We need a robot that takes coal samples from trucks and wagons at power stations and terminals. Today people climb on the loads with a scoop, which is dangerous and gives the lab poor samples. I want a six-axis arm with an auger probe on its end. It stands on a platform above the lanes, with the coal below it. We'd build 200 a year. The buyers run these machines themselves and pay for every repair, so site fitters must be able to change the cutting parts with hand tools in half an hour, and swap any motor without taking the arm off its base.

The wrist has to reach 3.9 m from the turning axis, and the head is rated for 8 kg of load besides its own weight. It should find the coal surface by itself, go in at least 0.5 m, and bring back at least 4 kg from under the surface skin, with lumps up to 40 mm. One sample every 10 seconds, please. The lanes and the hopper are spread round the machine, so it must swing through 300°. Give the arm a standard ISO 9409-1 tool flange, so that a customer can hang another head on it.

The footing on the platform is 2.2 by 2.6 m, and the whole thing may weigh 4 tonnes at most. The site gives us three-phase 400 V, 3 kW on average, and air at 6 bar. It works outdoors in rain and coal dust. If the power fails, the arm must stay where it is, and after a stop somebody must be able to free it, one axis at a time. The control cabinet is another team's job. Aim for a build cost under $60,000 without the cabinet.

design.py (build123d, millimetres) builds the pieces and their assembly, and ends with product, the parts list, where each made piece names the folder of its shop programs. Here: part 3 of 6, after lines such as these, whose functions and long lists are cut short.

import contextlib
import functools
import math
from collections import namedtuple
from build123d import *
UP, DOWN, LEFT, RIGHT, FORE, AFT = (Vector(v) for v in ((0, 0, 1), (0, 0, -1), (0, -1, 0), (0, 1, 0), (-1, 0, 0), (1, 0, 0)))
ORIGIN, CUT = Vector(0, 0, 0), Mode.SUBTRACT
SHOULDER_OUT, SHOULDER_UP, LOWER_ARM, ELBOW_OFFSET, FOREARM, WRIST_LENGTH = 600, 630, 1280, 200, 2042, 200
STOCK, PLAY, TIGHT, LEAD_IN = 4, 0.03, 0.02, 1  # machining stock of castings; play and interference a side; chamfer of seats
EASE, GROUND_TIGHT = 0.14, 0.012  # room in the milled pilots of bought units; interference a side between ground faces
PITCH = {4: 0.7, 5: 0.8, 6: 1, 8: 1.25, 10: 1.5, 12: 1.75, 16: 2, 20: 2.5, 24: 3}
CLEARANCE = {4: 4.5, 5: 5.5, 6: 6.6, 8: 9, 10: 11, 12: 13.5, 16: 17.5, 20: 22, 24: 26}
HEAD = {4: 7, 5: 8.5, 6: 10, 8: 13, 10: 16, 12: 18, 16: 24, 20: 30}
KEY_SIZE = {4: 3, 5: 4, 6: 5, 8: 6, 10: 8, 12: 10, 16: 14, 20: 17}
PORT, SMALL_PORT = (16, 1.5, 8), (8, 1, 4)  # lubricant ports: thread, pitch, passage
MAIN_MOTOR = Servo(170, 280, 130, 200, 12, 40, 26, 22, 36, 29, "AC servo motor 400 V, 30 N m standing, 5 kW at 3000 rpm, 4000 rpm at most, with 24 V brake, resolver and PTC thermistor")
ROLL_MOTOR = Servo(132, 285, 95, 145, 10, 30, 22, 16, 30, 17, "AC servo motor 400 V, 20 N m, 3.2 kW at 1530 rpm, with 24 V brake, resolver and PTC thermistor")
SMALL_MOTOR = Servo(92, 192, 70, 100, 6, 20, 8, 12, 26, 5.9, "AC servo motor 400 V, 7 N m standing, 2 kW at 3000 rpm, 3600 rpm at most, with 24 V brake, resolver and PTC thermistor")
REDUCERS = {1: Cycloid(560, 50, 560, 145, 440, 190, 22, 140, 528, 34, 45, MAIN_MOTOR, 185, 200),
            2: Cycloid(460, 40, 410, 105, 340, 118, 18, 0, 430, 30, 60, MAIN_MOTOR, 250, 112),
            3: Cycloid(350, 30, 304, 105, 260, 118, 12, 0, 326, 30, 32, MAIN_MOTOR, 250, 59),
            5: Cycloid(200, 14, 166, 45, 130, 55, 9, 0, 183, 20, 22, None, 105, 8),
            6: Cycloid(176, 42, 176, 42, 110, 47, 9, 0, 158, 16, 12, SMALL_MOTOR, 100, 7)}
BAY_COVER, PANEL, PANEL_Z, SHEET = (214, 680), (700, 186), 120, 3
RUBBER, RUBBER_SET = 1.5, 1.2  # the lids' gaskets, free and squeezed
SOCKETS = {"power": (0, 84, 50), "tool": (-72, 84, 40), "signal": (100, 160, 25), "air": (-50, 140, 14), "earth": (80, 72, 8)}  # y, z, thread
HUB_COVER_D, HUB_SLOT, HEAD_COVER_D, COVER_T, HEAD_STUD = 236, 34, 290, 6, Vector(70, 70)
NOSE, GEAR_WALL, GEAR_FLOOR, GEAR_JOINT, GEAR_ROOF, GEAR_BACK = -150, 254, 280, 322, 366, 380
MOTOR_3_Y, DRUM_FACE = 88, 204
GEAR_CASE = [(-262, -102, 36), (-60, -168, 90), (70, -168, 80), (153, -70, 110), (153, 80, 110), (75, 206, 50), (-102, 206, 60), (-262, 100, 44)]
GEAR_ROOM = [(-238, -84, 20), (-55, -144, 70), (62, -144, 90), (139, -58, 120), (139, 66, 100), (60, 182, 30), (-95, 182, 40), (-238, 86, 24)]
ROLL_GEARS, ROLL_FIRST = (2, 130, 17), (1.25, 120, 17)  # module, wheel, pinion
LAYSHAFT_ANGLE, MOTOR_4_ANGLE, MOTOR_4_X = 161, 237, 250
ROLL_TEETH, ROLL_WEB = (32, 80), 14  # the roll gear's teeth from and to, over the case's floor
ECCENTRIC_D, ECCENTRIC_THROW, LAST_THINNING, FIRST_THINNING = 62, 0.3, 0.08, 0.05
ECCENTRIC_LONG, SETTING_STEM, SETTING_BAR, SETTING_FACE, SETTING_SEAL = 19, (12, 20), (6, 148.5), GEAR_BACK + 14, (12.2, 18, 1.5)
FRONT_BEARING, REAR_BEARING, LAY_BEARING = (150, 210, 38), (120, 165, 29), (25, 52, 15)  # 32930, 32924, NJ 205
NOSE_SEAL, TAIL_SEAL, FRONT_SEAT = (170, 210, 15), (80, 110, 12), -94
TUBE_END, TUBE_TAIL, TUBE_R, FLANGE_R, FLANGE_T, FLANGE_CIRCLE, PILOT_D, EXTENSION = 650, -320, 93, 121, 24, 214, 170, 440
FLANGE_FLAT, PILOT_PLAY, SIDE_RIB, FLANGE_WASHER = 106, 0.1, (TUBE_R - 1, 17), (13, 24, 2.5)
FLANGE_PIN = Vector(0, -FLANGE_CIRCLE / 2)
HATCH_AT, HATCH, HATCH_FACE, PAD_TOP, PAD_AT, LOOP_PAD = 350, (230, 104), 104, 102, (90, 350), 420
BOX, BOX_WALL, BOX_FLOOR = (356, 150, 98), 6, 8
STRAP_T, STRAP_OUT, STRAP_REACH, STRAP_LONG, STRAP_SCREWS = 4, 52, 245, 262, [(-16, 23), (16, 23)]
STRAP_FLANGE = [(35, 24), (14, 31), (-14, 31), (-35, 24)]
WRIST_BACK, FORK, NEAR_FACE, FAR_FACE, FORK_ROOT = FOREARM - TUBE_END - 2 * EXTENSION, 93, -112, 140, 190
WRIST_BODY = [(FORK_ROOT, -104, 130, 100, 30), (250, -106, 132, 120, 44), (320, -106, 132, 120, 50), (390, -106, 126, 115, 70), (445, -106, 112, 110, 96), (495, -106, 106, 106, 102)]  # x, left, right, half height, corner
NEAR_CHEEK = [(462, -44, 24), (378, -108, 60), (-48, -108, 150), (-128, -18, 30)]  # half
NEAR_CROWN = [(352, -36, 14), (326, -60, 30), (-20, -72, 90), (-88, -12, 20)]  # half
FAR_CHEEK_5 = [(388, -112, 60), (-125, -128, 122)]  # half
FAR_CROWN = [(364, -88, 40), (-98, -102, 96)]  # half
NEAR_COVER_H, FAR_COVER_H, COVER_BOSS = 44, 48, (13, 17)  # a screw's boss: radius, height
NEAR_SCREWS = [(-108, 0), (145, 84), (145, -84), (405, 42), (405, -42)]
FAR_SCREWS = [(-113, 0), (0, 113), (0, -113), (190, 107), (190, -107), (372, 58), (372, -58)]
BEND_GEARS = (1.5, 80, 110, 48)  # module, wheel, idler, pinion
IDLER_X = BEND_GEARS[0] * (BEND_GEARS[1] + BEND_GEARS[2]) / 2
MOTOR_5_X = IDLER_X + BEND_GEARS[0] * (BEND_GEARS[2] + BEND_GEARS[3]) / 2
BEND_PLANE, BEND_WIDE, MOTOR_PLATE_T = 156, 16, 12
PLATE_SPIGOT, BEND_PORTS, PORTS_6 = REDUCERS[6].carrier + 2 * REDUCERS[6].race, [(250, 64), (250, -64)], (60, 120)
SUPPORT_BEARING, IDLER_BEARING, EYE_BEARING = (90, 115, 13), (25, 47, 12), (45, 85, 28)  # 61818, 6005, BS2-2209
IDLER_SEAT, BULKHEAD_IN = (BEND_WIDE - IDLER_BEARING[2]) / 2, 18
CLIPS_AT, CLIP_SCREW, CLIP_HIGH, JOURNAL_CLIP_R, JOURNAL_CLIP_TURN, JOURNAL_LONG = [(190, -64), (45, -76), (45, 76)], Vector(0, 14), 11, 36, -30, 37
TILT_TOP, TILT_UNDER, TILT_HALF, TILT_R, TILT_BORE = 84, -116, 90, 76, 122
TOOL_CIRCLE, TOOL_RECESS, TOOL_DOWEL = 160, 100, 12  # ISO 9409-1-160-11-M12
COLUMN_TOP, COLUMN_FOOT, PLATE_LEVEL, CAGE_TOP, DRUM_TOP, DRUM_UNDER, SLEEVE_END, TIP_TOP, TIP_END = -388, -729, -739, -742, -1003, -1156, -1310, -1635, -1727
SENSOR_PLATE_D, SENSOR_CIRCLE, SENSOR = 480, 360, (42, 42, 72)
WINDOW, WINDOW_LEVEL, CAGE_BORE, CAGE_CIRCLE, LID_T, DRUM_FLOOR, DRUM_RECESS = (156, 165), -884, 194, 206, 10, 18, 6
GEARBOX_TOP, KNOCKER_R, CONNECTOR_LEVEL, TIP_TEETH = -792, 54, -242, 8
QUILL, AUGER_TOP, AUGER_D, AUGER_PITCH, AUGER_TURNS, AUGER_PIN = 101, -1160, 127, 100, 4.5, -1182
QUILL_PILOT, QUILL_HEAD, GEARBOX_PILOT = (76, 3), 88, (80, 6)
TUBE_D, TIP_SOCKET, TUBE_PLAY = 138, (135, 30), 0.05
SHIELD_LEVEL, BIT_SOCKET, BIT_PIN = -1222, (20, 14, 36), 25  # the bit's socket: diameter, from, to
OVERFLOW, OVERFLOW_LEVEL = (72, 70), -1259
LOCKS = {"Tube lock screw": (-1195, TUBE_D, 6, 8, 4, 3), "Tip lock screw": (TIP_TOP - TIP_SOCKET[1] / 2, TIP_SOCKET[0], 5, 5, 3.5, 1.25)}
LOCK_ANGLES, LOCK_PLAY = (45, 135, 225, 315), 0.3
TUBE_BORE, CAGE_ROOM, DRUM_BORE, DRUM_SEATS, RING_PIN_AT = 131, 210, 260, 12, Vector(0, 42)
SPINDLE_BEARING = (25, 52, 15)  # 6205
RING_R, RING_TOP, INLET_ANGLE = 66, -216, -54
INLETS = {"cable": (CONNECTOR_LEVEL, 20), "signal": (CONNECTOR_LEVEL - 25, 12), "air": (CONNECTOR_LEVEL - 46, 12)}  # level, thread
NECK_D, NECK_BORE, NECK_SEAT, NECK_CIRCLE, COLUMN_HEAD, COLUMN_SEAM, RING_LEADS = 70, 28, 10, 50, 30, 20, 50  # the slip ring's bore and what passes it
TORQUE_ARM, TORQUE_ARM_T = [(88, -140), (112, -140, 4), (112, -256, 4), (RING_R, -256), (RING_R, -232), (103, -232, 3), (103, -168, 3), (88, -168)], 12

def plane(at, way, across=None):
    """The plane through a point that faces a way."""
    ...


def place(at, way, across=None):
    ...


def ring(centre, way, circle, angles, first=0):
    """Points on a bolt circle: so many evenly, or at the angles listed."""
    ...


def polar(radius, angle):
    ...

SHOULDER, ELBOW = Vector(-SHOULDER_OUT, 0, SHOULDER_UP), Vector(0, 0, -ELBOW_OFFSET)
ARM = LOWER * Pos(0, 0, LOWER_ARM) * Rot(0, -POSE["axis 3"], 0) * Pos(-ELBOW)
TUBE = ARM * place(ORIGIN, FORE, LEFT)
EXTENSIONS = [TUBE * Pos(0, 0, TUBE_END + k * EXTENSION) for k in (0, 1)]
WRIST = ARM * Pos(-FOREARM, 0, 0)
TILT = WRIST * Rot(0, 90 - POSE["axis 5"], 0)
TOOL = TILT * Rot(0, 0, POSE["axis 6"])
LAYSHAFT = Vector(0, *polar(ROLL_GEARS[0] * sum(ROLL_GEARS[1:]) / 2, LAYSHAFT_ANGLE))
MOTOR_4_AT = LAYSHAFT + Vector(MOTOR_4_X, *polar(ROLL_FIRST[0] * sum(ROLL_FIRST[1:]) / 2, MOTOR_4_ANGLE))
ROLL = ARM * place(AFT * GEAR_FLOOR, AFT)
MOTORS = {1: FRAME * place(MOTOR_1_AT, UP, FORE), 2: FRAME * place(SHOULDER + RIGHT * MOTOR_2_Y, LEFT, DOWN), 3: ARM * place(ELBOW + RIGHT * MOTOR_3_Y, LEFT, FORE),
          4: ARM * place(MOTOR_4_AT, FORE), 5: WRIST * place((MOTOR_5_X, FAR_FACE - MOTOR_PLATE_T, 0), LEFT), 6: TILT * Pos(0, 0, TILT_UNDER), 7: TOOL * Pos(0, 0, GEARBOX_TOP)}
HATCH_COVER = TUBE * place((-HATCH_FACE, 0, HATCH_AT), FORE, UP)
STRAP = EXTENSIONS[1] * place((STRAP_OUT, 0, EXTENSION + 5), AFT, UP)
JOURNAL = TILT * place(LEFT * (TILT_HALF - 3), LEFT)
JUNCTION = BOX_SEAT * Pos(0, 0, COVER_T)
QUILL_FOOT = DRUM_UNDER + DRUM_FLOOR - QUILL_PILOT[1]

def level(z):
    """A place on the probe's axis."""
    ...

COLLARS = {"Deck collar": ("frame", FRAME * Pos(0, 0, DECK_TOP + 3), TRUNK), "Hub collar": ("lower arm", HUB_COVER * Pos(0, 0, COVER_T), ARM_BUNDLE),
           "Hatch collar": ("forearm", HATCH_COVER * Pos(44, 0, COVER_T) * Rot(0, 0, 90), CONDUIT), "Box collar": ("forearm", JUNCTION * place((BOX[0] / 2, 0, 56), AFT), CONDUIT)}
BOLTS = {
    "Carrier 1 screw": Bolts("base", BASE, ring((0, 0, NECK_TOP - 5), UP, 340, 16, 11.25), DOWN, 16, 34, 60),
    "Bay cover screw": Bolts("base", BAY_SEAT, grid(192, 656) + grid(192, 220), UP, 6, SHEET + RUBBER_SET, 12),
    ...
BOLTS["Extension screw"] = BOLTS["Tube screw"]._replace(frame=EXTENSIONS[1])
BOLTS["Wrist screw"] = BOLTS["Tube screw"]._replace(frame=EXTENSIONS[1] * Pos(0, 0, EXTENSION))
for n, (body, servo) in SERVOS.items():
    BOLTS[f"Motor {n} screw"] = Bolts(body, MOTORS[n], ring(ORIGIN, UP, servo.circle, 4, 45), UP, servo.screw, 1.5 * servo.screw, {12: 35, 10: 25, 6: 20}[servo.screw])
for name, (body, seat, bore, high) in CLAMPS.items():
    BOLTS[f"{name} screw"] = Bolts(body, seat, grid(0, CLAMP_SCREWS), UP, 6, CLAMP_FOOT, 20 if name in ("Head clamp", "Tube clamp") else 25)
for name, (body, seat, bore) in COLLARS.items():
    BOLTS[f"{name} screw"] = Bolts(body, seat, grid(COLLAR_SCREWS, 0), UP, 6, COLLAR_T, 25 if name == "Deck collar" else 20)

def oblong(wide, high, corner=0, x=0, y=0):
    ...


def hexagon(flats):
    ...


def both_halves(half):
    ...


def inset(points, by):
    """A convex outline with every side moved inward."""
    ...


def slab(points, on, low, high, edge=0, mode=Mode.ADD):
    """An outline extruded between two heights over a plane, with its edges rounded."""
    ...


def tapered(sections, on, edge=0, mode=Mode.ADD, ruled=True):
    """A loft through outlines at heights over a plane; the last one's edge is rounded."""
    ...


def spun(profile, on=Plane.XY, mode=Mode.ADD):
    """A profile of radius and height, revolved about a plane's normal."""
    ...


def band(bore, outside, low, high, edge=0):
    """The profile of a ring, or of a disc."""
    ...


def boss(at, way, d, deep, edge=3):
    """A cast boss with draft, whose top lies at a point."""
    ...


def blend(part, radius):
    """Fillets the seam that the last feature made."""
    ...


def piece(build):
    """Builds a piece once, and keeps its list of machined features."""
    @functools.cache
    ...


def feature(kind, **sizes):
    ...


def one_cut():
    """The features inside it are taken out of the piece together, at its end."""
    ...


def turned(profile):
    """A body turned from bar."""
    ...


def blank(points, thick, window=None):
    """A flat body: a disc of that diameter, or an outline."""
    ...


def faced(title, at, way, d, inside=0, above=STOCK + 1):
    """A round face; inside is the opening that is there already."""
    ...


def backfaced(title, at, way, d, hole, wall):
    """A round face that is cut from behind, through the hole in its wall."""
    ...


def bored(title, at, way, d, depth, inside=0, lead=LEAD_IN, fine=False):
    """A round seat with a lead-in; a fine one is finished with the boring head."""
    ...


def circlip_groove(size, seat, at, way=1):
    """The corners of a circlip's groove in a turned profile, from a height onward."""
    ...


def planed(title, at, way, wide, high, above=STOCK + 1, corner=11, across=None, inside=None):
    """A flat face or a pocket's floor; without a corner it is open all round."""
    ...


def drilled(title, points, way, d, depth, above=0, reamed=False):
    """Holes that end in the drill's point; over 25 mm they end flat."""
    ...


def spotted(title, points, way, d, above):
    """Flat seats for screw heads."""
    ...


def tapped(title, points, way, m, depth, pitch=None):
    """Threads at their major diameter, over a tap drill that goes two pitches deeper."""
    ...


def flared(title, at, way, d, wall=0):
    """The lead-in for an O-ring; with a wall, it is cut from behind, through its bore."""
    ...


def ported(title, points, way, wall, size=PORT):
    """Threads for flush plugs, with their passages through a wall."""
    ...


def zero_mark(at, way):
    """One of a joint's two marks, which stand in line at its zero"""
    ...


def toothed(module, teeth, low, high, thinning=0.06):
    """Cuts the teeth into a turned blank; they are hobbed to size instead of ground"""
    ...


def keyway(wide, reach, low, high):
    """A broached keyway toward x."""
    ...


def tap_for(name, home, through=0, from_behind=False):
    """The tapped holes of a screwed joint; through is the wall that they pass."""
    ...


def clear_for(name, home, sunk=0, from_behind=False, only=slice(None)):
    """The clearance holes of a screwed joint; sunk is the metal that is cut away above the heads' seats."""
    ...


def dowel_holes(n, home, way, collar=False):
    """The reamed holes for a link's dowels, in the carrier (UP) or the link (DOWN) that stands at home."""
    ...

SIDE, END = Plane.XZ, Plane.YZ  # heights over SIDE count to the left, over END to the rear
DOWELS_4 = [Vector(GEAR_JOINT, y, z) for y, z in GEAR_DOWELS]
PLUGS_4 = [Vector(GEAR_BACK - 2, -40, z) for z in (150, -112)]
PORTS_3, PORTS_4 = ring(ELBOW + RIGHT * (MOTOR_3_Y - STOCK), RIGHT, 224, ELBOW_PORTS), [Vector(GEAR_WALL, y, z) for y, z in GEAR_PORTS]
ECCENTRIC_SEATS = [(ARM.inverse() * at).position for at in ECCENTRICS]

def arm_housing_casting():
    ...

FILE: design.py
@piece
def make_arm_housing():
    motor, floor = ELBOW + RIGHT * MOTOR_3_Y, AFT * (GEAR_FLOOR - 1)
    with BuildPart() as housing, one_cut():
        add(arm_housing_casting())
        planed("cover joint", (GEAR_JOINT, -54, 19), AFT, 430, 390, corner=0)
        bored("rear bearing seat", floor, AFT, REAR_BEARING[1] - 2 * TIGHT, REAR_BEARING[2] - 1, 150)
        bored("eccentric seat", ECCENTRIC_SEATS[0] + FORE, AFT, ECCENTRIC_D, ECCENTRIC_LONG - 1, fine=True)
        tap_for("Gear cover screw", ARM)
        drilled("dowel holes", DOWELS_4, AFT, 8, 14, reamed=True)
        tap_for("Motor 4 screw", ARM, through=15)
        bored("motor 4 pilot", (floor.X, MOTOR_4_AT.Y, MOTOR_4_AT.Z), AFT, ROLL_MOTOR.spigot, floor.X - MOTOR_4_X + STOCK, ROLL_MOTOR.spigot - 12, lead=0)
        backfaced("motor 4 seat", MOTOR_4_AT, FORE, 162, ROLL_MOTOR.spigot, GEAR_JOINT - MOTOR_4_X)
        flared("motor 4 lead-in", MOTOR_4_AT, FORE, ROLL_MOTOR.spigot, GEAR_JOINT - MOTOR_4_X)
        faced("nose", AFT * NOSE, FORE, 262, 196)
        bored("front bearing seat", AFT * NOSE, FORE, FRONT_BEARING[1] - 2 * TIGHT, FRONT_SEAT - NOSE, 176)
        planed("elbow clamp seat", (-228, 166, -56), FORE, 140, 170)
        tap_for("Elbow clamp screw", ARM)
        bored("reducer 3 pilot", motor + RIGHT * (REDUCERS[3].gap + 23), RIGHT, REDUCERS[3].flange + EASE, 23, 250, lead=0)
        tap_for("Case 3 screw", ARM)
        bored("motor 3 pilot", motor + RIGHT * 26, RIGHT, MAIN_MOTOR.spigot + EASE / 2, 31, 118, lead=0)
        tap_for("Motor 3 screw", ARM, through=26)
        planed("motor 3 seat", motor + DOWN * 6, LEFT, 180, 164)
        flared("motor 3 lead-in", motor, LEFT, MAIN_MOTOR.spigot + EASE / 2)
        ported("ports of axis 3", PORTS_3, LEFT, 30)
        ported("ports of axis 4", PORTS_4, FORE, GEAR_FLOOR - GEAR_WALL)
        planed("tail clamp seat", (280, -150, -190), LEFT, 62, 90)
        tap_for("Tail clamp screw", ARM)
        planed("nose clamp seat", (-104, 0, 131), UP, 90, 52)
        tap_for("Nose clamp screw", ARM)
        tapped("lifting thread", [(290, -96, 224)], UP, 16, 24)
        zero_mark(ELBOW + Vector(0, 188, 195), UP)
        zero_mark((-112, -130, 0), LEFT)
    return housing.part


@functools.cache
def gear_cover_casting():
    with BuildPart() as cover:
        tapered([(GEAR_JOINT - 3, GEAR_CASE), (GEAR_BACK, inset(GEAR_CASE, 2))], END, edge=16)
        tapered([(GEAR_JOINT - 4, GEAR_ROOM), (GEAR_ROOF, inset(GEAR_ROOM, 2))], END, edge=4, mode=CUT)
        boss(AFT * (GEAR_BACK + 12), AFT, 140, 20, 6)
        blend(cover, 8)
        boss(LAYSHAFT + AFT * (SETTING_FACE + 2), AFT, 86, 24, 6)
        blend(cover, 8)
        spun(band(0, 88, GEAR_JOINT, GEAR_BACK + 20), END, CUT)
    return cover.part


@piece
def make_gear_cover():
    with BuildPart() as cover, one_cut():
        add(gear_cover_casting())
        planed("joint", (GEAR_JOINT, -54, 19), FORE, 430, 390, corner=0)
        bored("eccentric seat", ECCENTRIC_SEATS[1], FORE, ECCENTRIC_D, ECCENTRIC_LONG, fine=True)
        drilled("stem hole", [ECCENTRIC_SEATS[1] + AFT * ECCENTRIC_LONG], FORE, SETTING_STEM[0] + 0.5, SETTING_STEM[1])
        spotted("setting nut seat", [ECCENTRIC_SEATS[1] + AFT * (SETTING_FACE - GEAR_ROOF)], AFT, 32, 4)
        drilled("dowel holes", DOWELS_4, FORE, 8.05, 14, reamed=True)
        bored("seal seat", AFT * (GEAR_BACK + 12), AFT, TAIL_SEAL[1], TAIL_SEAL[2] + 1, 84)
        bored("sleeve hole", AFT * (GEAR_BACK - 1), AFT, 96, 22, 84, lead=0)
        clear_for("Gear cover screw", ARM, sunk=34)
        spotted("oil plug seats", PLUGS_4, AFT, 32, 4)
        tapped("oil plugs", PLUGS_4, AFT, 20, 24, 1.5)
    return cover.part


def tip_radius(module, teeth):
    """A gear blank is turned a little under the full tip circle."""
    return module * (teeth / 2 + 1) - 0.02


@piece
def make_roll_gear():
    """Centred on the tube shaft's end and screwed to it"""
    (module, teeth, _), (low, high), seat = ROLL_GEARS, ROLL_TEETH, -TUBE_TAIL - GEAR_FLOOR
    tip = tip_radius(module, teeth)
    with BuildPart() as gear:
        turned([(60, low, -1), (tip, low), (tip, high), (114, high), (110, seat + ROLL_WEB, 4), (42, seat + ROLL_WEB), (42, seat), (60, seat)])
        clear_for("Roll gear screw", ROLL)
        toothed(module, teeth, low, high, LAST_THINNING)
    return gear.part


@piece
def make_preload_ring():
    """The roll gear presses the rear cone through it. It is ground to the measured gap plus 0.05, the taper bearings' preload"""
    with BuildPart() as spacer:
        turned(band(REAR_BEARING[0] + 0.1, 134, 0, ROLL_TEETH[0], -0.5))
    return spacer.part


@piece
def make_eccentric_bush(stem=False):
    """A cup that turns in its seat; a hexagon bar, pressed into the front one, runs through the layshaft to the rear one, whose stem is locked to the cover"""
    (_, seat, wide), (m, long), r = LAY_BEARING, SETTING_STEM, (ECCENTRIC_D - TIGHT) / 2
    top, flats = ECCENTRIC_LONG + long * stem, SETTING_BAR[0] + (PLAY if stem else -TIGHT)
    with BuildPart() as bush:
        turned([(0, wide + 1), (21, wide + 1), (21, 0), (r, 0, -0.5), (r, ECCENTRIC_LONG, -0.5), *[(m / 2, ECCENTRIC_LONG), (m / 2, top, -1)] * stem, (0, top)])
        if stem:
            feature("screw thread", m=m, pitch=PITCH[m], start=top, end=ECCENTRIC_LONG + 5)
        bored("bearing seat", AFT * ECCENTRIC_THROW, DOWN, seat - TIGHT, wide, 38, lead=0.5, fine=True)
        drilled("mark", [FORE * ((seat + ECCENTRIC_D) / 4)], DOWN, 2, 2)
        drilled("bar hole", [UP * top], UP, SETTING_BAR[0], top - wide)
        slab(hexagon(flats), Plane.XY, wide, top, mode=CUT)
        feature("hexagon", flats=flats, low=wide, high=top)
    return bush.part


@piece
def make_setting_bar():
    """Its end takes the spanner that sets the backlash"""
    with BuildPart() as bar:
        slab(hexagon(SETTING_BAR[0]), Plane.XY, 0, SETTING_BAR[1])
    return bar.part


@piece
def make_layshaft():
    module, _, teeth = ROLL_GEARS
    tip, seat, high, roof = tip_radius(module, teeth), LAY_BEARING[0] / 2 + 0.005, ROLL_TEETH[1] + 3, GEAR_ROOF - GEAR_FLOOR
    with BuildPart() as shaft:
        turned([(0, -15), (seat, -15, -1), (seat, 0), (14 + TIGHT, 0, -0.5), (14 + TIGHT, 26), (tip, 26), (tip, high), (14, high), (14, roof), (seat, roof), (seat, roof + 15, -1), (0, roof + 15)])
        toothed(module, teeth, 26, high, LAST_THINNING)
        planed("key seat", (10, 0, 13), AFT, 8, 20, corner=3.99)
        for end, way in ((-15, DOWN), (roof + 15, UP)):
            drilled("bar way", [UP * end], way, 10, roof / 2 + 17)
    return shaft.part


@piece
def make_lay_wheel():
    module, teeth, _ = ROLL_FIRST
    with BuildPart() as wheel:
        turned([(14, 0), (tip_radius(module, teeth), 0), (tip_radius(module, teeth), 22), (14, 22, -1)])
        toothed(module, teeth, 0, 22, FIRST_THINNING)
        keyway(8.06, 17.3, 0, 22)
    return wheel.part


def shanked_pinion(motor, module, teeth, low, high):
    """A pinion whose shank sits tight in the motor's shaft; z = 0 is the shaft's end."""
    shank, tip = motor.bore / 2 + GROUND_TIGHT, tip_radius(module, teeth)
    neck = min(motor.shaft / 2, tip - 2.3 * module)
    with BuildPart() as pinion:
        turned([(0, 2 - motor.depth), (shank, 2 - motor.depth, -1), (shank, 0), (neck, 0), (neck, low), (tip, low), (tip, high), (0, high)])
        toothed(module, teeth, low, high, FIRST_THINNING)
    return pinion.part


@piece
def make_roll_pinion():
    return shanked_pinion(ROLL_MOTOR, ROLL_FIRST[0], ROLL_FIRST[2], 11, 35)


# ---------------------------------------------------------------- Forearm
def side_rib(way, low, high, nose=1):
    """The half-round rib along the forearm and over its flanges; the lathe notches it behind each"""
    out, r = SIDE_RIB
    spun([(0, low), (r, low + nose, 0.8 * nose), (r, high - 1), (0, high)], plane(way * out, UP, -way))


def top_pad(part, z):
    """A pad on top of the forearm, for the box or a clamp."""
    tapered([(-70, oblong(82, 46, 10, 0, z)), (-PAD_TOP - 3, oblong(76, 40, 8, 0, z))], SIDE)
    blend(part, 8)


def flange_flats(low):
    """The flanges are cast flat at both sides, where the ribs run through."""
    for way in (FORE, AFT):
        slab([(FLANGE_FLAT, 0), (FLANGE_FLAT - 2, 90), (140, 90), (140, -90), (FLANGE_FLAT - 2, -90)], plane(ORIGIN, UP, way), low, TUBE_END + 20, mode=CUT)


def skimmed(profile):
    """Turns away what lies in a profile."""
    spun(profile, mode=CUT)


TUBE_SEATS = [(59, TUBE_TAIL), (60 - 0.01, TUBE_TAIL + 1), (60 - 0.01, -GEAR_FLOOR), (60 + TIGHT, 2 - GEAR_FLOOR), (60 + TIGHT, -247), (66, -247),
              (72, -225), (72, 88), (75 + TIGHT, 92), (75 + TIGHT, 132), (84, 132), (85, 133), (85, 153), (116, 153)]
SLEEVE_SEAT = (78, 30)

@functools.cache
def tube_shaft_casting(cored=True):
    with BuildPart() as tube:
        spun([(0, TUBE_TAIL - STOCK - 1), (64, TUBE_TAIL - 3), (64, -252), (70, -250), (76, -228), (76, 84), (79, 88), (79, 127), (89, 129), (89, 148), (113, 150), (113, 186, 8), (101, 200, 20), (TUBE_R + 2, 262, 100),
              (TUBE_R, TUBE_END - FLANGE_T - 5), (FLANGE_R, TUBE_END - FLANGE_T - 3), (FLANGE_R, TUBE_END + 3), (0, TUBE_END + 16)])
        flange_flats(TUBE_END - 60)
        side_rib(AFT, 270, TUBE_END + 4, 14)
        slab(oblong(HATCH[1] + 4, HATCH[0] + 4, 53.9, 0, HATCH_AT), END, -HATCH_FACE - 5, -50)
        blend(tube, 8)
        top_pad(tube, LOOP_PAD)
        slab(oblong(64, 150, 31.9, 0, 400), END, 60, TUBE_R + 20)  # equipment pad
        for way, high in ((FORE, HATCH_FACE + 4), (AFT, TUBE_R + 18)):  # draft from the parting
            slab([(high, 0), (high - 2, 70), (140, 70), (140, -70), (high - 2, -70)], plane(ORIGIN, UP, way), *((220, 480) if way == FORE else (324, 476)), mode=CUT)
        if cored:
            add(tube_shaft_core(), mode=CUT)
    return tube.part


@functools.cache
def tube_shaft_core():
    with BuildPart() as core:
        spun([(0, TUBE_TAIL - 90), (35, TUBE_TAIL - 88), (35, -282), (43, -268), (43, -230), (54, -200), (54, 160), (78, 250), (78, 590), (70, 620), (70, TUBE_END + 98), (0, TUBE_END + 100)])
        slab(oblong(76, 176, 37.9, 0, HATCH_AT), END, -HATCH_FACE - 40, -30)
        spun(band(2 * HATCH_FACE + 50, 400, 0, TUBE_END), mode=CUT)
    return core.part


def flange_cuts(end):
    """What the lathe takes off a front flange: its back, its face and its pilot."""
    pilot = PILOT_D / 2 - PILOT_PLAY
    skimmed(band(2 * TUBE_R + 2, 260, end - FLANGE_T - 6, end - FLANGE_T))
    skimmed([(0, end + 5), (pilot, end + 5, -1), (pilot, end), (130, end), (130, end + 12), (0, end + 12)])


@piece
def make_tube_shaft():
    with BuildPart() as tube, one_cut():
        add(tube_shaft_casting())
        skimmed([(0, TUBE_TAIL), *TUBE_SEATS, (116, TUBE_TAIL - 10), (0, TUBE_TAIL - 10)])
        skimmed(band(0, SLEEVE_SEAT[0], TUBE_TAIL, TUBE_TAIL + SLEEVE_SEAT[1]))
        flange_cuts(TUBE_END)
        clear_for("Tube screw", TUBE, from_behind=True)
        planed("hatch seat", (-HATCH_FACE, 0, HATCH_AT), FORE, HATCH[1] + 12, HATCH[0] + 12)
        tap_for("Hatch screw", TUBE)
        planed("pad", (0, PAD_TOP, LOOP_PAD), RIGHT, 90, 54)
        tap_for("Loop clamp screw", TUBE)
        tap_for("Roll gear screw", TUBE)
        drilled("dowel hole", [FLANGE_PIN + UP * TUBE_END], UP, 10, 15, reamed=True)
        zero_mark((113, 0, 166), AFT)
    return tube.part


@piece
def make_cable_sleeve():
    """Leads the harness through the gear case's oil, and carries the rear seal's lip"""
    seat, track = SLEEVE_SEAT[0] / 2 + 2 * TIGHT, TAIL_SEAL[0] / 2
    with BuildPart() as sleeve:
        turned([(34, 2 - SLEEVE_SEAT[1]), (seat, 2 - SLEEVE_SEAT[1], -1), (seat, 0), (track, 0), (track, 78, -1.5), (34, 78, 4)])
    return sleeve.part


@piece
def make_hatch_cover():
    with BuildPart() as cover:
        blank(oblong(*HATCH, 50), COVER_T)
        drilled("conduit hole", [(HATCH_COVER.inverse() * COLLARS["Hatch collar"][1]).position], UP, 44, COVER_T + 1)
        clear_for("Hatch screw", HATCH_COVER)
        tap_for("Hatch collar screw", HATCH_COVER, through=COVER_T)
    return cover.part


@piece
def make_clamp_strap():
    t, half = STRAP_T, STRAP_FLANGE[0][0]
    with BuildPart() as strap:
        slab([(-STRAP_LONG, 0), (t, 0, 2 * t), (t, 3 * t), (0, 3 * t), (0, t, t), (-STRAP_LONG, t)], SIDE, -half, half)
        slab([(-half, 3 * t), (half, 3 * t), *STRAP_FLANGE], END, 0, t)
        clear_for("Strap screw", STRAP)
        tap_for("Tube clamp screw", STRAP, through=t)
    return strap.part


EXTENSION_CORE = [(0, -100), (70, -98), (70, 30), (78, 55), (78, EXTENSION - 55), (70, EXTENSION - 30), (70, EXTENSION + 98), (0, EXTENSION + 100)]


@functools.cache
def extension_casting(cored=True):
    with BuildPart() as tube:
        spun([(0, -10), (FLANGE_R, -2), (FLANGE_R, FLANGE_T + 6, 9), (TUBE_R, FLANGE_T + 16, 14), (TUBE_R, EXTENSION - FLANGE_T - 5), (FLANGE_R, EXTENSION - FLANGE_T - 3), (FLANGE_R, EXTENSION + 3), (0, EXTENSION + 16)])
        flange_flats(-20)
        for way in (FORE, AFT):
            side_rib(way, -3, EXTENSION + 4)
        for z in PAD_AT:
            top_pad(tube, z)
        if cored:
            spun(EXTENSION_CORE, mode=CUT)
    return tube.part


@piece
def make_extension():
    """The foundry delivers the casting solution-treated and aged, T6."""
    with BuildPart() as tube, one_cut():
        add(extension_casting())
        skimmed([(0, 6), (PILOT_D / 2, 6), (PILOT_D / 2, 0, -1), (130, 0), (130, -10), (0, -10)])
        flange_cuts(EXTENSION)
        tap_for("Tube screw", EXTENSIONS[0])
        clear_for("Extension screw", EXTENSIONS[0], from_behind=True)
        for z in PAD_AT:
            planed("pad", (0, PAD_TOP, z), RIGHT, 90, 54)
        tap_for("Box screw", EXTENSIONS[1])
        tap_for("Strap screw", EXTENSIONS[1])
        drilled("dowel hole", [FLANGE_PIN + UP * EXTENSION], UP, 10, 15, reamed=True)
        drilled("dowel seat", [FLANGE_PIN], DOWN, 10.05, 12, reamed=True)
        tapped("equipment thread", [(*polar(TUBE_R, 24), EXTENSION / 2)], AFT.rotate(Axis.Z, 24), 8, 8)
    return tube.part


@piece
def make_box_bracket():
    with BuildPart() as bracket:
        blank(oblong(BOX[0] - 30, BOX[1] - 16, 8), COVER_T)
        drilled("box screws", [p + UP * COVER_T for p in BOLTS["Box screw"].points], UP, CLEARANCE[6], COVER_T + 1)
    return bracket.part


BOX_GLANDS = [Vector(-BOX[0] / 2, y, z) for y, z in ((-34, 62), (40, 44), (6, 62))]


@functools.cache
def junction_box_casting():
    long, wide, high = BOX
    with BuildPart() as box:
        tapered([(high + 3, oblong(long + 7, wide + 2, 10)), (0, oblong(long + 3, wide - 2, 8))], Plane.XY, edge=3)
        tapered([(high + 4, oblong(long - 2 * BOX_WALL, wide - 2 * BOX_WALL, -22)), (BOX_FLOOR, oblong(long - 2 * BOX_WALL - 6, wide - 2 * BOX_WALL - 6, -22))], Plane.XY, mode=CUT)
    return box.part


@piece
def make_junction_box():
    long, wide, high = BOX
    with BuildPart() as box, one_cut():
        add(junction_box_casting())
        planed("rim", UP * high, UP, long + 20, wide + 14, corner=0)
        tap_for("Box lid screw", JUNCTION)
        clear_for("Box screw", JUNCTION, sunk=2, from_behind=True)
        tap_for("Terminal screw", JUNCTION, through=BOX_FLOOR, from_behind=True)
        for way in (FORE, AFT):
            planed("end", way * (long / 2) + UP * (high / 2), way, wide + 14, high + 14, corner=0)
        tapped("gland threads", BOX_GLANDS[::2], FORE, 20, 12, 1.5)
        tapped("hose gland thread", BOX_GLANDS[1:2], FORE, 16, 12, 1.5)
        drilled("conduit hole", [(JUNCTION.inverse() * COLLARS["Box collar"][1]).position], AFT, 40, 12)
        tap_for("Box collar screw", JUNCTION, through=9)
    return box.part


@piece
def make_box_lid():
    with BuildPart() as lid:
        blank(oblong(BOX[0], BOX[1] + 2, 8), SHEET)
        clear_for("Box lid screw", JUNCTION * Pos(0, 0, BOX[2] + RUBBER_SET))
    return lid.part


@piece
def make_box_gasket():
    with BuildPart() as gasket:
        blank(oblong(BOX[0], BOX[1] + 2, 8), RUBBER, oblong(BOX[0] - 2 * BOX_WALL, BOX[1] - 2 * BOX_WALL, 36))
        drilled("screws", [p + DOWN * BOX[2] for p in BOLTS["Box lid screw"].points], DOWN, CLEARANCE[5], RUBBER + 1)
    return gasket.part


# ---------------------------------------------------------------- Wrist
@functools.cache
def wrist_housing_casting():
    sections = lambda wall, rows: [(x, oblong(y1 - y0 - 2 * wall, 2 * (z - wall), r - wall, (y0 + y1) / 2)) for x, y0, y1, z, r in rows]
    with BuildPart() as wrist:
        tapered(sections(0, WRIST_BODY), END, ruled=False)
        spun([(0, 462), (100, 462), (FLANGE_R, 480, 10), (FLANGE_R, WRIST_BACK + STOCK), (0, WRIST_BACK + STOCK)], END)
        blend(wrist, 10)
        slab(oblong(80, 160, 0, WRIST_BACK - 10), SIDE, FLANGE_FLAT + 0.5, 140, mode=CUT)
        spun(band(0, 2 * SIDE_RIB[1], 450, WRIST_BACK + STOCK - 1), plane(LEFT * SIDE_RIB[0], AFT))  # the forearm's rib runs on to the cover
        slab(both_halves(NEAR_CHEEK), SIDE, 50, 3 - NEAR_FACE)
        slab(both_halves(FAR_CHEEK_5), SIDE, -FAR_FACE - 3, -FORK, 3)
        slab(oblong(2 * FORK_ROOT + 4, 2 * FORK - 1, 14, 0, -0.5), Plane.XY, -140, 140, mode=CUT)
        tapered([(FORK_ROOT + 16, oblong(190, 150, 30, 8)), (260, oblong(190, 196, 40, 8)), (380, oblong(186, 190, 60, 6)), (470, oblong(132, 132, 64)), (WRIST_BACK + 10, oblong(130, 130, 64))], END, mode=CUT)
        slab(oblong(176, 130, 30, 296), SIDE, 60, 130, mode=CUT)  # hand hole under the cable cover
        spun(band(0, REDUCERS[5].barrel - 2 * STOCK, 80, 150), plane(ORIGIN, RIGHT), CUT)
        spun(band(0, 100, 80, 130), SIDE, CUT)
        spun(band(0, TILT_BORE, 60, 150), plane(AFT * MOTOR_5_X, RIGHT), CUT)
    return wrist.part


@piece
def make_wrist_housing():
    far, near, case = RIGHT * FAR_FACE, RIGHT * NEAR_FACE, REDUCERS[5]
    with BuildPart() as wrist, one_cut():
        add(wrist_housing_casting())
        planed("gear side", far + AFT * 130, RIGHT, 530, 270, corner=0)
        bored("reducer flange seat", far, RIGHT, case.flange + 1, case.thick - 2, case.barrel - 12)
        bored("reducer pilot", far + LEFT * (case.thick - 2), RIGHT, case.barrel + EASE / 2, 37, case.barrel - 12)
        tap_for("Case 5 screw", WRIST)
        bored("motor plate seat", far + AFT * MOTOR_5_X, RIGHT, REDUCERS[6].flange, MOTOR_PLATE_T, TILT_BORE - 4)
        bored("spigot relief", far + Vector(MOTOR_5_X, -MOTOR_PLATE_T, 0), RIGHT, PLATE_SPIGOT + 1, 4, TILT_BORE - 4, lead=0)
        tap_for("Motor plate screw", WRIST)
        drilled("idler pin seat", [far + AFT * IDLER_X], RIGHT, 20, FAR_FACE - FORK + 3, reamed=True)
        tap_for("Bend cover screw", WRIST)
        planed("cable side", near + AFT * 167, LEFT, 610, 240)
        bored("support bearing seat", near, LEFT, SUPPORT_BEARING[1] - TIGHT, SUPPORT_BEARING[2], 96)
        bored("shoulder", near + RIGHT * SUPPORT_BEARING[2], LEFT, 108, 7, 96, lead=0)
        tap_for("Cable cover screw", WRIST)
        tap_for("Wrist clip screw", WRIST)
        faced("flange", AFT * WRIST_BACK, AFT, 250, 124)
        bored("pilot", AFT * WRIST_BACK, AFT, PILOT_D, BULKHEAD_IN, 124)
        tap_for("Wrist screw", WRIST)
        drilled("dowel seat", [(WRIST_BACK, 0, FLANGE_PIN.Y)], AFT, 10.05, 12, reamed=True)
        zero_mark((0, 104, 124), UP)
        tap_for("Bulkhead screw", WRIST)
        tap_for("Blanking screw", WRIST, through=14)
    return wrist.part


def dished_cover(rim, crown, high, lip, screws, ports=()):
    """A cast cover with sloping sides, on z = 0."""
    rim, crown = both_halves(rim), both_halves(crown)
    r, top = COVER_BOSS
    with BuildPart() as room:
        tapered([(-4, inset(rim, lip)), (11, inset(rim, lip + 1)), (high - 6, inset(crown, 4))], Plane.XY, edge=4)
        for x, y in screws:  # inside, each boss runs on to the roof and walls its counterbore in
            spun([(0, top), (r, top), (r + 1, high), (0, high)], plane((x, y, 0), UP), CUT)
    with BuildPart() as cover:
        tapered([(-3, rim), (12, inset(rim, 1)), (high, crown)], Plane.XY, edge=10)
        add(room.part, mode=CUT)
        for x, y in screws:
            spun([(0, -3), (r - 2, -3), (r, top), (0, top)], plane((x, y, 0), UP))
        for x, y in ports:
            boss((x, y, high - 11), DOWN, 28, 7)
    return cover.part


@functools.cache
def cable_cover_casting():
    return dished_cover(NEAR_CHEEK, NEAR_CROWN, NEAR_COVER_H, 10, NEAR_SCREWS)


@functools.cache
def bend_cover_casting():
    return dished_cover(FAR_CHEEK_5, FAR_CROWN, FAR_COVER_H, 20, FAR_SCREWS, BEND_PORTS)


CABLE_COVER, BEND_COVER = WRIST * place(RIGHT * NEAR_FACE, LEFT), WRIST * place(RIGHT * FAR_FACE, RIGHT)


@piece
def make_cable_cover():
    with BuildPart() as cover, one_cut():
        add(cable_cover_casting())
        planed("joint", AFT * 167, DOWN, 610, 230, corner=0)
        clear_for("Cable cover screw", CABLE_COVER, sunk=30, from_behind=True)
    return cover.part


@piece
def make_bend_cover():
    with BuildPart() as cover, one_cut():
        add(bend_cover_casting())
        planed("joint", AFT * 130, DOWN, 530, 270, corner=0)
        clear_for("Bend cover screw", BEND_COVER, sunk=36, from_behind=True)
        tapped("ports of axis 5", [(x, y, FAR_COVER_H) for x, y in BEND_PORTS], UP, PORT[0], 15, PORT[1])
    return cover.part


BULKHEAD = WRIST * place(AFT * (WRIST_BACK - BULKHEAD_IN), AFT)


@piece
def make_bulkhead():
    """Carries the socket at which the wrist is unplugged"""
    with BuildPart() as plate:
        blank(PILOT_D - 4, SHEET)
        drilled("socket hole", [UP * SHEET], UP, SOCKETS["tool"][2] + 0.5, SHEET + 1)
        clear_for("Bulkhead screw", BULKHEAD)
    return plate.part


@piece
def make_motor_plate():
    """Its two spigots centre motor and reducer 6 on the tilt housing"""
    bore, spigot, rim, under = SMALL_MOTOR.spigot / 2, PLATE_SPIGOT / 2 - TIGHT, REDUCERS[6].flange / 2 - PLAY, -MOTOR_PLATE_T
    with BuildPart() as plate:
        turned([(bore, 0, -0.5), (59, 0), (59, 3), (spigot, 3, -0.5), (spigot, 0), (rim, 0, -0.5), (rim, under, -0.5), (spigot, under), (spigot, under - 3, -0.5), (59, under - 3), (59, under), (bore, under, -0.5)])
        tap_for("Motor 6 screw", MOTORS[6], through=MOTOR_PLATE_T)
        drilled("case screws", BOLTS["Case 6 screw"].points, UP, CLEARANCE[8], MOTOR_PLATE_T + 1)
    return plate.part


@piece
def make_bend_pinion():
    low = BEND_PLANE - FAR_FACE + MOTOR_PLATE_T - SMALL_MOTOR.nose
    return shanked_pinion(SMALL_MOTOR, BEND_GEARS[0], BEND_GEARS[3], low, low + BEND_WIDE)


@piece
def make_bend_idler():
    module, teeth, (_, seat, wide) = BEND_GEARS[0], BEND_GEARS[2], IDLER_BEARING
    r, tip, shoulder = (seat - TIGHT) / 2, tip_radius(module, teeth), IDLER_SEAT + wide
    with BuildPart() as idler:
        turned([(r, -4, -0.5), (32, -4, -0.5), (32, 0), (tip, 0), (tip, BEND_WIDE), (seat / 2 - 3, BEND_WIDE), (seat / 2 - 3, shoulder), (r, shoulder), *circlip_groove(seat, r, IDLER_SEAT, -1)])
        toothed(module, teeth, 0, BEND_WIDE)
    return idler.part


@piece
def make_bend_wheel():
    module, teeth = BEND_GEARS[:2]
    with BuildPart() as wheel:
        turned([(8 - TIGHT / 2, 0, -0.5), (tip_radius(module, teeth), 0), (tip_radius(module, teeth), BEND_WIDE), (8 - TIGHT / 2, BEND_WIDE)])
        toothed(module, teeth, 0, BEND_WIDE)
        keyway(5, 10.3, 0, BEND_WIDE)
    return wheel.part


@piece
def make_idler_pin():
    foot, seat, end = FAR_FACE - BEND_PLANE, IDLER_BEARING[0] / 2 + 0.005, IDLER_SEAT + IDLER_BEARING[2]
    with BuildPart() as pin:
        turned([(0, foot - 28), (10 + TIGHT, foot - 28, -1), (10 + TIGHT, foot), (15, foot), (15, IDLER_SEAT), (seat, IDLER_SEAT), *circlip_groove(IDLER_BEARING[0], seat, end),
                (seat, end + 4.5, -1), (0, end + 4.5)])
    return pin.part


@functools.cache
def tilt_housing_casting():
    with BuildPart() as tilt:
        spun([(0, TILT_UNDER - STOCK), (88, TILT_UNDER - STOCK), (88, -102, 5), (TILT_R, -84, 20), (TILT_R, TILT_TOP + STOCK), (0, TILT_TOP + STOCK)])
        boss(RIGHT * (TILT_HALF + 3), RIGHT, 142, 62)
        blend(tilt, 3)
        boss(LEFT * (TILT_HALF + 3), LEFT, 104, 50)
        blend(tilt, 8)
        for z in (-40, 40):  # calibration pads
            boss((-86, 30, z), FORE, 26, 30)
        spun(band(0, TILT_BORE, TILT_UNDER - 10, TILT_TOP + 10), mode=CUT)
    return tilt.part


@piece
def make_tilt_housing():
    with BuildPart() as tilt, one_cut():
        add(tilt_housing_casting())
        faced("reducer end", UP * TILT_UNDER, DOWN, 184, TILT_BORE - 4)
        bored("motor plate pilot", UP * TILT_UNDER, DOWN, PLATE_SPIGOT + EASE / 2, 4, TILT_BORE - 4, lead=0.5)
        tap_for("Case 6 screw", TILT, through=18)
        faced("cap end", UP * TILT_TOP, UP, 160, TILT_BORE - 4)
        tap_for("Cap screw", TILT)
        faced("drive side", RIGHT * TILT_HALF, RIGHT, 150)
        bored("reducer 5 pilot", RIGHT * TILT_HALF, RIGHT, REDUCERS[5].carrier + EASE / 2, 3, lead=0.5)
        tap_for("Carrier 5 screw", TILT)
        dowel_holes(5, TILT, DOWN)
        faced("cable side", LEFT * TILT_HALF, LEFT, 112)
        bored("journal pilot", LEFT * TILT_HALF, LEFT, SUPPORT_BEARING[0] + EASE, 3, lead=0.5)
        drilled("cable way", [LEFT * (TILT_HALF - 3)], LEFT, 44, 34)
        tap_for("Journal screw", TILT)
        zero_mark((-71, 80, 0), FORE)
    return tilt.part


@piece
def make_wrist_journal():
    seat, shoulder = (SUPPORT_BEARING[0] + TIGHT) / 2, -NEAR_FACE - TILT_HALF + 3
    with BuildPart() as stub:
        turned([(24, 0), (seat, 0, -0.5), (seat, shoulder), (48, shoulder), (48, JOURNAL_LONG, 3), (24, JOURNAL_LONG, 2)])
        clear_for("Journal screw", JOURNAL, sunk=18)
        tap_for("Journal clip screw", JOURNAL)
    return stub.part


@piece
def make_motor_cap():
    with BuildPart() as cap:
        turned([(0, 36), (TILT_BORE / 2, 36, 4), (TILT_BORE / 2, 0), (TILT_R, 0, -1), (TILT_R, 41, 4), (0, 41)])
        clear_for("Cap screw", TILT * Pos(0, 0, TILT_TOP), sunk=12)
    return cap.part


TOOL_PIN, CARRIER_PINS = ring(ORIGIN, UP, TOOL_CIRCLE, 12, 15)[0], [TOOL * Pos(p) for p in ring(DOWN * (WRIST_LENGTH - 25), UP, 80, (135, 315))]


@piece
def make_tool_flange():
    """ISO 9409-1-160-11-M12."""
    pilot = (REDUCERS[6].carrier + EASE / 2) / 2
    with BuildPart() as flange:
        turned([(20, 8), (TOOL_RECESS / 2, 8), (TOOL_RECESS / 2, 0, -1), (100, 0, -1), (100, 12, -1), (89, 12), (89, 28, -1), (pilot, 28, -0.5), (pilot, 25), (20, 25)])
        clear_for("Flange screw", level(-WRIST_LENGTH), sunk=9)
        tap_for("Tool screw", level(-WRIST_LENGTH), through=28)
        drilled("dowel hole", [TOOL_PIN], DOWN, TOOL_DOWEL, 14, reamed=True)
        drilled("carrier dowels", [(level(-WRIST_LENGTH).inverse() * at).position for at in CARRIER_PINS], UP, 8, 11, reamed=True)
        zero_mark((0, -89, 20), LEFT)
    return flange.part


# ---------------------------------------------------------------- Probe
INLET_SEATS = {name: TILT * Rot(0, 0, INLET_ANGLE) * place((RING_R - 2, 0, z), AFT, UP) for name, (z, m) in INLETS.items()}
ARM_SEAT = TILT * place(RIGHT * (TORQUE_ARM_T / 2), LEFT)
SENSOR_LEAD = CAGE_TOP - 26
NECK_PINS, LOCK_WAYS = ring(ORIGIN, UP, NECK_CIRCLE, 2, 90), [AFT.rotate(Axis.Z, angle) for angle in LOCK_ANGLES]
AIR_WAY, KNOCKER = Vector(*polar(84, 100), DRUM_TOP), Vector(*polar(KNOCKER_R, 90), DRUM_UNDER + DRUM_FLOOR)


@piece
def make_probe_adapter():
    """Its neck passes the slip ring, and is screwed and dowelled to the column's head."""
    end, pilot = COLUMN_TOP + WRIST_LENGTH - NECK_SEAT, TOOL_RECESS / 2 - PLAY
    with BuildPart() as adapter:
        turned([(25, 6), (pilot, 6, -1), (pilot, 0), (97, 0, -1), (97, -14, -1), (NECK_D / 2 - PLAY, -14, 2), (NECK_D / 2 - PLAY, end, -0.5),
                (NECK_BORE / 2, end), (NECK_BORE / 2, end + 32), (25, end + 32)])
        clear_for("Tool screw", level(-WRIST_LENGTH), from_behind=True)
        drilled("dowel hole", [TOOL_PIN], UP, TOOL_DOWEL + 0.05, 16, reamed=True)
        tap_for("Neck screw", level(-WRIST_LENGTH))
        drilled("neck pins", [p + UP * end for p in NECK_PINS], DOWN, 8, 13, reamed=True)
    return adapter.part


@piece
def make_torque_arm():
    """Keeps the slip ring's case, and with it the probe's lead, from turning with axis 6"""
    with BuildPart() as arm:
        blank(TORQUE_ARM[::-1], TORQUE_ARM_T)
        clear_for("Arm top screw", ARM_SEAT)
        clear_for("Arm foot screw", ARM_SEAT)
    return arm.part


@piece
def make_column_head():
    """Welded into the column, so that this is turned from tube."""
    with BuildPart() as head:
        turned([(NECK_D / 2, 0, -1), (77, 0, 4), (77, -12, 3), (71, -12), (71, -16), (73, -16), (73, -COLUMN_SEAM), (70 - PLAY, -COLUMN_SEAM), (70 - PLAY, -COLUMN_HEAD, -1),
                (NECK_BORE / 2, -COLUMN_HEAD), (NECK_BORE / 2, -NECK_SEAT), (NECK_D / 2, -NECK_SEAT)])
        clear_for("Neck screw", level(COLUMN_TOP), from_behind=True)
        drilled("neck pins", [p + DOWN * NECK_SEAT for p in NECK_PINS], UP, 8.05, 10, reamed=True)
        drilled("lead holes", ring(ORIGIN, UP, 2 * RING_LEADS, 6), UP, 22, COLUMN_HEAD + 1)
        drilled("drive pin hole", [RING_PIN_AT], UP, 6, 9, reamed=True)
    return head.part


@piece
def make_probe_column():
    end = COLUMN_FOOT - COLUMN_TOP
    with BuildPart() as column:
        turned([(70, -COLUMN_SEAM), (73, -COLUMN_SEAM), (73, -250, 20), (88, -274, 6), (88, -302), (84, -302), (84, -312), (88, -312), (88, end, -1), (76, end, -0.5), (76, -270), (70, -254)])
        tap_for("Column screw", level(COLUMN_TOP))
    return column.part


@piece
def make_column_flange():
    thick, pilot = COLUMN_FOOT - PLATE_LEVEL, CAGE_BORE / 2 - PLAY
    with BuildPart() as flange:
        turned([(74, 0), (88.05, 0), (88.05, 3, -0.5), (94, 3, -1), (94, 0), (117.5, 0, -2), (117.5, -thick), (pilot, -thick), (pilot, -thick - 8, -1), (90, -thick - 8), (90, -thick), (74, -thick, -1)])
        clear_for("Column screw", level(COLUMN_FOOT), from_behind=True)
        clear_for("Cage screw", level(COLUMN_FOOT))
    return flange.part


@piece
def make_sensor_plate():
    thick = PLATE_LEVEL - CAGE_TOP
    with BuildPart() as plate:
        blank(SENSOR_PLATE_D, thick)
        drilled("centre", [UP * thick], UP, CAGE_BORE + 1, thick + 1)
        drilled("cage screws", [Vector(p.X, p.Y, thick) for p in BOLTS["Cage screw"].points], UP, CLEARANCE[6], thick + 1)
        clear_for("Sensor screw", level(CAGE_TOP))
    return plate.part


@piece
def make_window_housing():
    end = DRUM_TOP - CAGE_TOP
    with BuildPart() as cage:
        turned([(CAGE_BORE / 2, 0, -0.5), (109, 0, -0.5), (109, end + 30, 6), (120, end + 16, 3), (120, end), (CAGE_ROOM / 2, end, -0.5), (CAGE_ROOM / 2, -19, 1), (CAGE_BORE / 2, -19)])
        tap_for("Cage screw", level(CAGE_TOP))
        tap_for("Drum screw", level(CAGE_TOP))
        planed("window", (0, -54, WINDOW_LEVEL - CAGE_TOP), LEFT, *WINDOW, above=56, corner=16)
        for way in (AFT, RIGHT, FORE, LEFT):
            drilled("sensor lead hole", [way * 109 + UP * (SENSOR_LEAD - CAGE_TOP)], way, 8, 6)
    return cage.part


@piece
def make_drum_lid():
    hole, pilot, spigot = QUILL_HEAD / 2 + 0.5, CAGE_ROOM / 2 - 2 * PLAY, DRUM_BORE / 2 - 2 * PLAY
    with BuildPart() as lid:
        turned([(hole, 0, -0.5), (101, 0), (101, 3), (pilot, 3, -0.5), (pilot, 0), (132.5, 0, -3), (132.5, -6), (spigot, -6), (spigot, -LID_T, -0.5), (hole, -LID_T)])
        drilled("drum screws", [p + DOWN * DRUM_TOP for p in BOLTS["Drum screw"].points], UP, CLEARANCE[8], LID_T + 1)
        tap_for("Gearbox screw", level(DRUM_TOP), through=LID_T)
        drilled("air hose hole", [AIR_WAY + DOWN * DRUM_TOP], UP, 14, LID_T + 1)
    return lid.part


@piece
def make_drum():
    top, pilot, seat = DRUM_TOP - DRUM_UNDER - 6, QUILL_PILOT[0] / 2, QUILL_FOOT - DRUM_UNDER
    with BuildPart() as drum:
        turned([(23.5, DRUM_RECESS, -0.5), (95, DRUM_RECESS), (95, 0, -0.5), (132.5, 0, -3), (132.5, top), (DRUM_BORE / 2, top, -0.5), (DRUM_BORE / 2, DRUM_FLOOR, 2),
                (pilot, DRUM_FLOOR, -0.5), (pilot, seat), (23.5, seat)])
        seats = [Vector(p.X, p.Y, DRUM_SEATS) for p in BOLTS["Drum screw"].points]
        spotted("drum screw seats", seats, DOWN, 14.5, DRUM_SEATS)
        drilled("drum screws", seats, DOWN, CLEARANCE[8], DRUM_FLOOR - DRUM_SEATS + 1)
        clear_for("Quill screw", level(DRUM_UNDER), sunk=3)
        tap_for("Sleeve screw", level(DRUM_UNDER), through=DRUM_FLOOR - DRUM_RECESS)
        tapped("knocker thread", [(KNOCKER.X, KNOCKER.Y, DRUM_RECESS)], DOWN, 12, 16, 1.5)
    return drum.part


@piece
def make_quill():
    """Holds the spindle's two bearings; its foot is centred on the seal's bore, and its head, bored with the upper seat, centres the gearbox"""
    seat, wide, foot, head = (SPINDLE_BEARING[1] - TIGHT) / 2, SPINDLE_BEARING[2], (QUILL_PILOT[0] - PLAY) / 2, QUILL_HEAD / 2
    top, pilot, deep = DRUM_TOP - QUILL_FOOT - 0.5, GEARBOX_PILOT[0] / 2, GEARBOX_PILOT[1]
    with BuildPart() as quill:
        turned([(seat, 0, -0.5), (foot, 0, -0.5), (foot, 20), (31, 20), (31, top - 14), (head, top - 14), (head, top, -1), (pilot, top, -0.5), (pilot, top - deep), (27, top - deep, -0.5), (27, QUILL),
                (seat, QUILL, -0.5), (seat, QUILL - wide), (22, QUILL - wide), (22, wide), (seat, wide)])
        tap_for("Quill screw", level(QUILL_FOOT))
    return quill.part

@piece
def make_spindle():
    seat = SPINDLE_BEARING[0] / 2
    with BuildPart() as spindle:
        turned([(0, -59), (10 - PLAY, -59, -1), (10 - PLAY, AUGER_TOP - QUILL_FOOT), (16, AUGER_TOP - QUILL_FOOT, -1.5), (16, 0), (seat, 0), (seat, QUILL + 12, -1), (10 - 0.01, QUILL + 12), (10 - 0.01, QUILL + 72, -1), (0, QUILL + 72)])
        feature("screw thread", m=25, pitch=1.5, start=QUILL + 12, end=QUILL - 2)
        planed("key seat", (6.5, 0, QUILL + 52), AFT, 6, 28, corner=2.99)
        drilled("pin hole", [(10, 0, AUGER_PIN - QUILL_FOOT)], AFT, 8, 22)
    return spindle.part


@piece
def make_spindle_spacer():
    with BuildPart() as spacer:
        turned(band(SPINDLE_BEARING[0] + 0.2, 32, 0, QUILL - 2 * SPINDLE_BEARING[2], -0.5))
    return spacer.part


@piece
def make_auger_shaft():
    tip, (spigot, low, high) = TIP_END - AUGER_TOP, BIT_SOCKET
    with BuildPart() as shaft:
        turned([(0, -44), (10, -44), (10, 0, -0.5), (18, 0, -1), (18, -50), (14, -56), (14, tip + high), (spigot / 2 - PLAY, tip + high), (spigot / 2 - PLAY, tip + low + 1, -1), (0, tip + low + 1)])
        drilled("pin hole", [(18, 0, AUGER_PIN - AUGER_TOP)], AFT, 8, 38)
        drilled("bit pin hole", [(0, spigot / 2, tip + BIT_PIN)], RIGHT, 8, spigot + 2)
    return shaft.part


@piece
def make_auger_shield():
    """Turns the coal out of the overflow port, and keeps it off the spindle's seal; the knocker's air blows down round its rim"""
    with BuildPart() as shield:
        blank(AUGER_D, SHEET)
        drilled("shaft hole", [UP * SHEET], UP, 28.4, SHEET + 1)
    return shield.part


def lock_threads(name, top, r):
    """The threads of a set of lock screws, in the piece whose top lies at that level."""
    z, _, m, length, *_ = LOCKS[name]
    for way in LOCK_WAYS:
        tapped("lock screws", [way * r + UP * (z - top)], way, m, length)


def overflow(top):
    """The overflow port, in the piece whose zero lies at that level."""
    planed("overflow port", (0, 53, OVERFLOW_LEVEL - top), RIGHT, *OVERFLOW, above=23)


@piece
def make_tube_sleeve():
    """Guides the sampling tube, which stands against the drum."""
    bore, end = TUBE_D / 2, SLEEVE_END - DRUM_UNDER - DRUM_RECESS
    with BuildPart() as sleeve:
        turned([(bore, 0), (95 - 2 * PLAY, 0, -0.5), (95 - 2 * PLAY, -8), (74.5, -8, 1), (74.5, end, -1), (bore, end, -1)])
        clear_for("Sleeve screw", level(DRUM_UNDER + DRUM_RECESS), from_behind=True)
        lock_threads("Tube lock screw", DRUM_UNDER + DRUM_RECESS, 74.5)
        overflow(DRUM_UNDER + DRUM_RECESS)
    return sleeve.part


@piece
def make_sampling_tube():
    top, bore, r, spigot = DRUM_UNDER + DRUM_RECESS - TIP_TOP, TUBE_BORE / 2, TUBE_D / 2 - 2 * TUBE_PLAY, TIP_SOCKET[0] / 2 - TUBE_PLAY
    with BuildPart() as tube:
        turned([(bore, -TIP_SOCKET[1]), (spigot, -TIP_SOCKET[1], -0.5), (spigot, 0), (r, 0), (r, top, -1), (bore, top)])
        for z, _, _, _, dog, _ in LOCKS.values():
            for way in LOCK_WAYS:
                drilled("lock seats", [way * (TUBE_D / 2) + UP * (z - TIP_TOP)], way, dog + LOCK_PLAY, 5)
        overflow(TIP_TOP)
    return tube.part


@piece
def make_cutting_tip():
    socket, deep, end, bore = TIP_SOCKET[0] / 2, TIP_SOCKET[1] + 0.5, TIP_END - TIP_TOP, TUBE_BORE / 2
    with BuildPart() as tip:
        turned([(socket, 0, -0.5), (70, 0, -0.5), (70, end + 10), (bore + 1, end), (bore, end), (bore, -deep), (socket, -deep)])
        lock_threads("Tip lock screw", TIP_TOP, 70)
        for k in range(TIP_TEETH):
            way = AFT.rotate(Axis.Z, 360 * k / TIP_TEETH)
            spotted("notch", [way * 56 + UP * (end - 3)], way, 44, 15)
    return tip.part


# ---------------------------------------------------------------- Bought parts
def stud(m, pitch, start, end):
    feature("screw thread", m=m, pitch=pitch, start=start, end=end)


@piece
def make_cap_screw(m, length):
    with BuildPart() as screw:
        spun([(0, -length), (m / 2, -length, -min(0.6, m / 10)), (m / 2, 0), (HEAD[m] / 2, 0), (HEAD[m] / 2, m, -m / 10), (0, m)])
        slab(hexagon(KEY_SIZE[m]), Plane.XY, 0.45 * m, m, mode=CUT)
    return screw.part


@piece
def make_ring(bore, outside, high, edge=0):
    with BuildPart() as body:
        spun(band(bore, outside, min(high, 0), max(high, 0), edge))
    return body.part
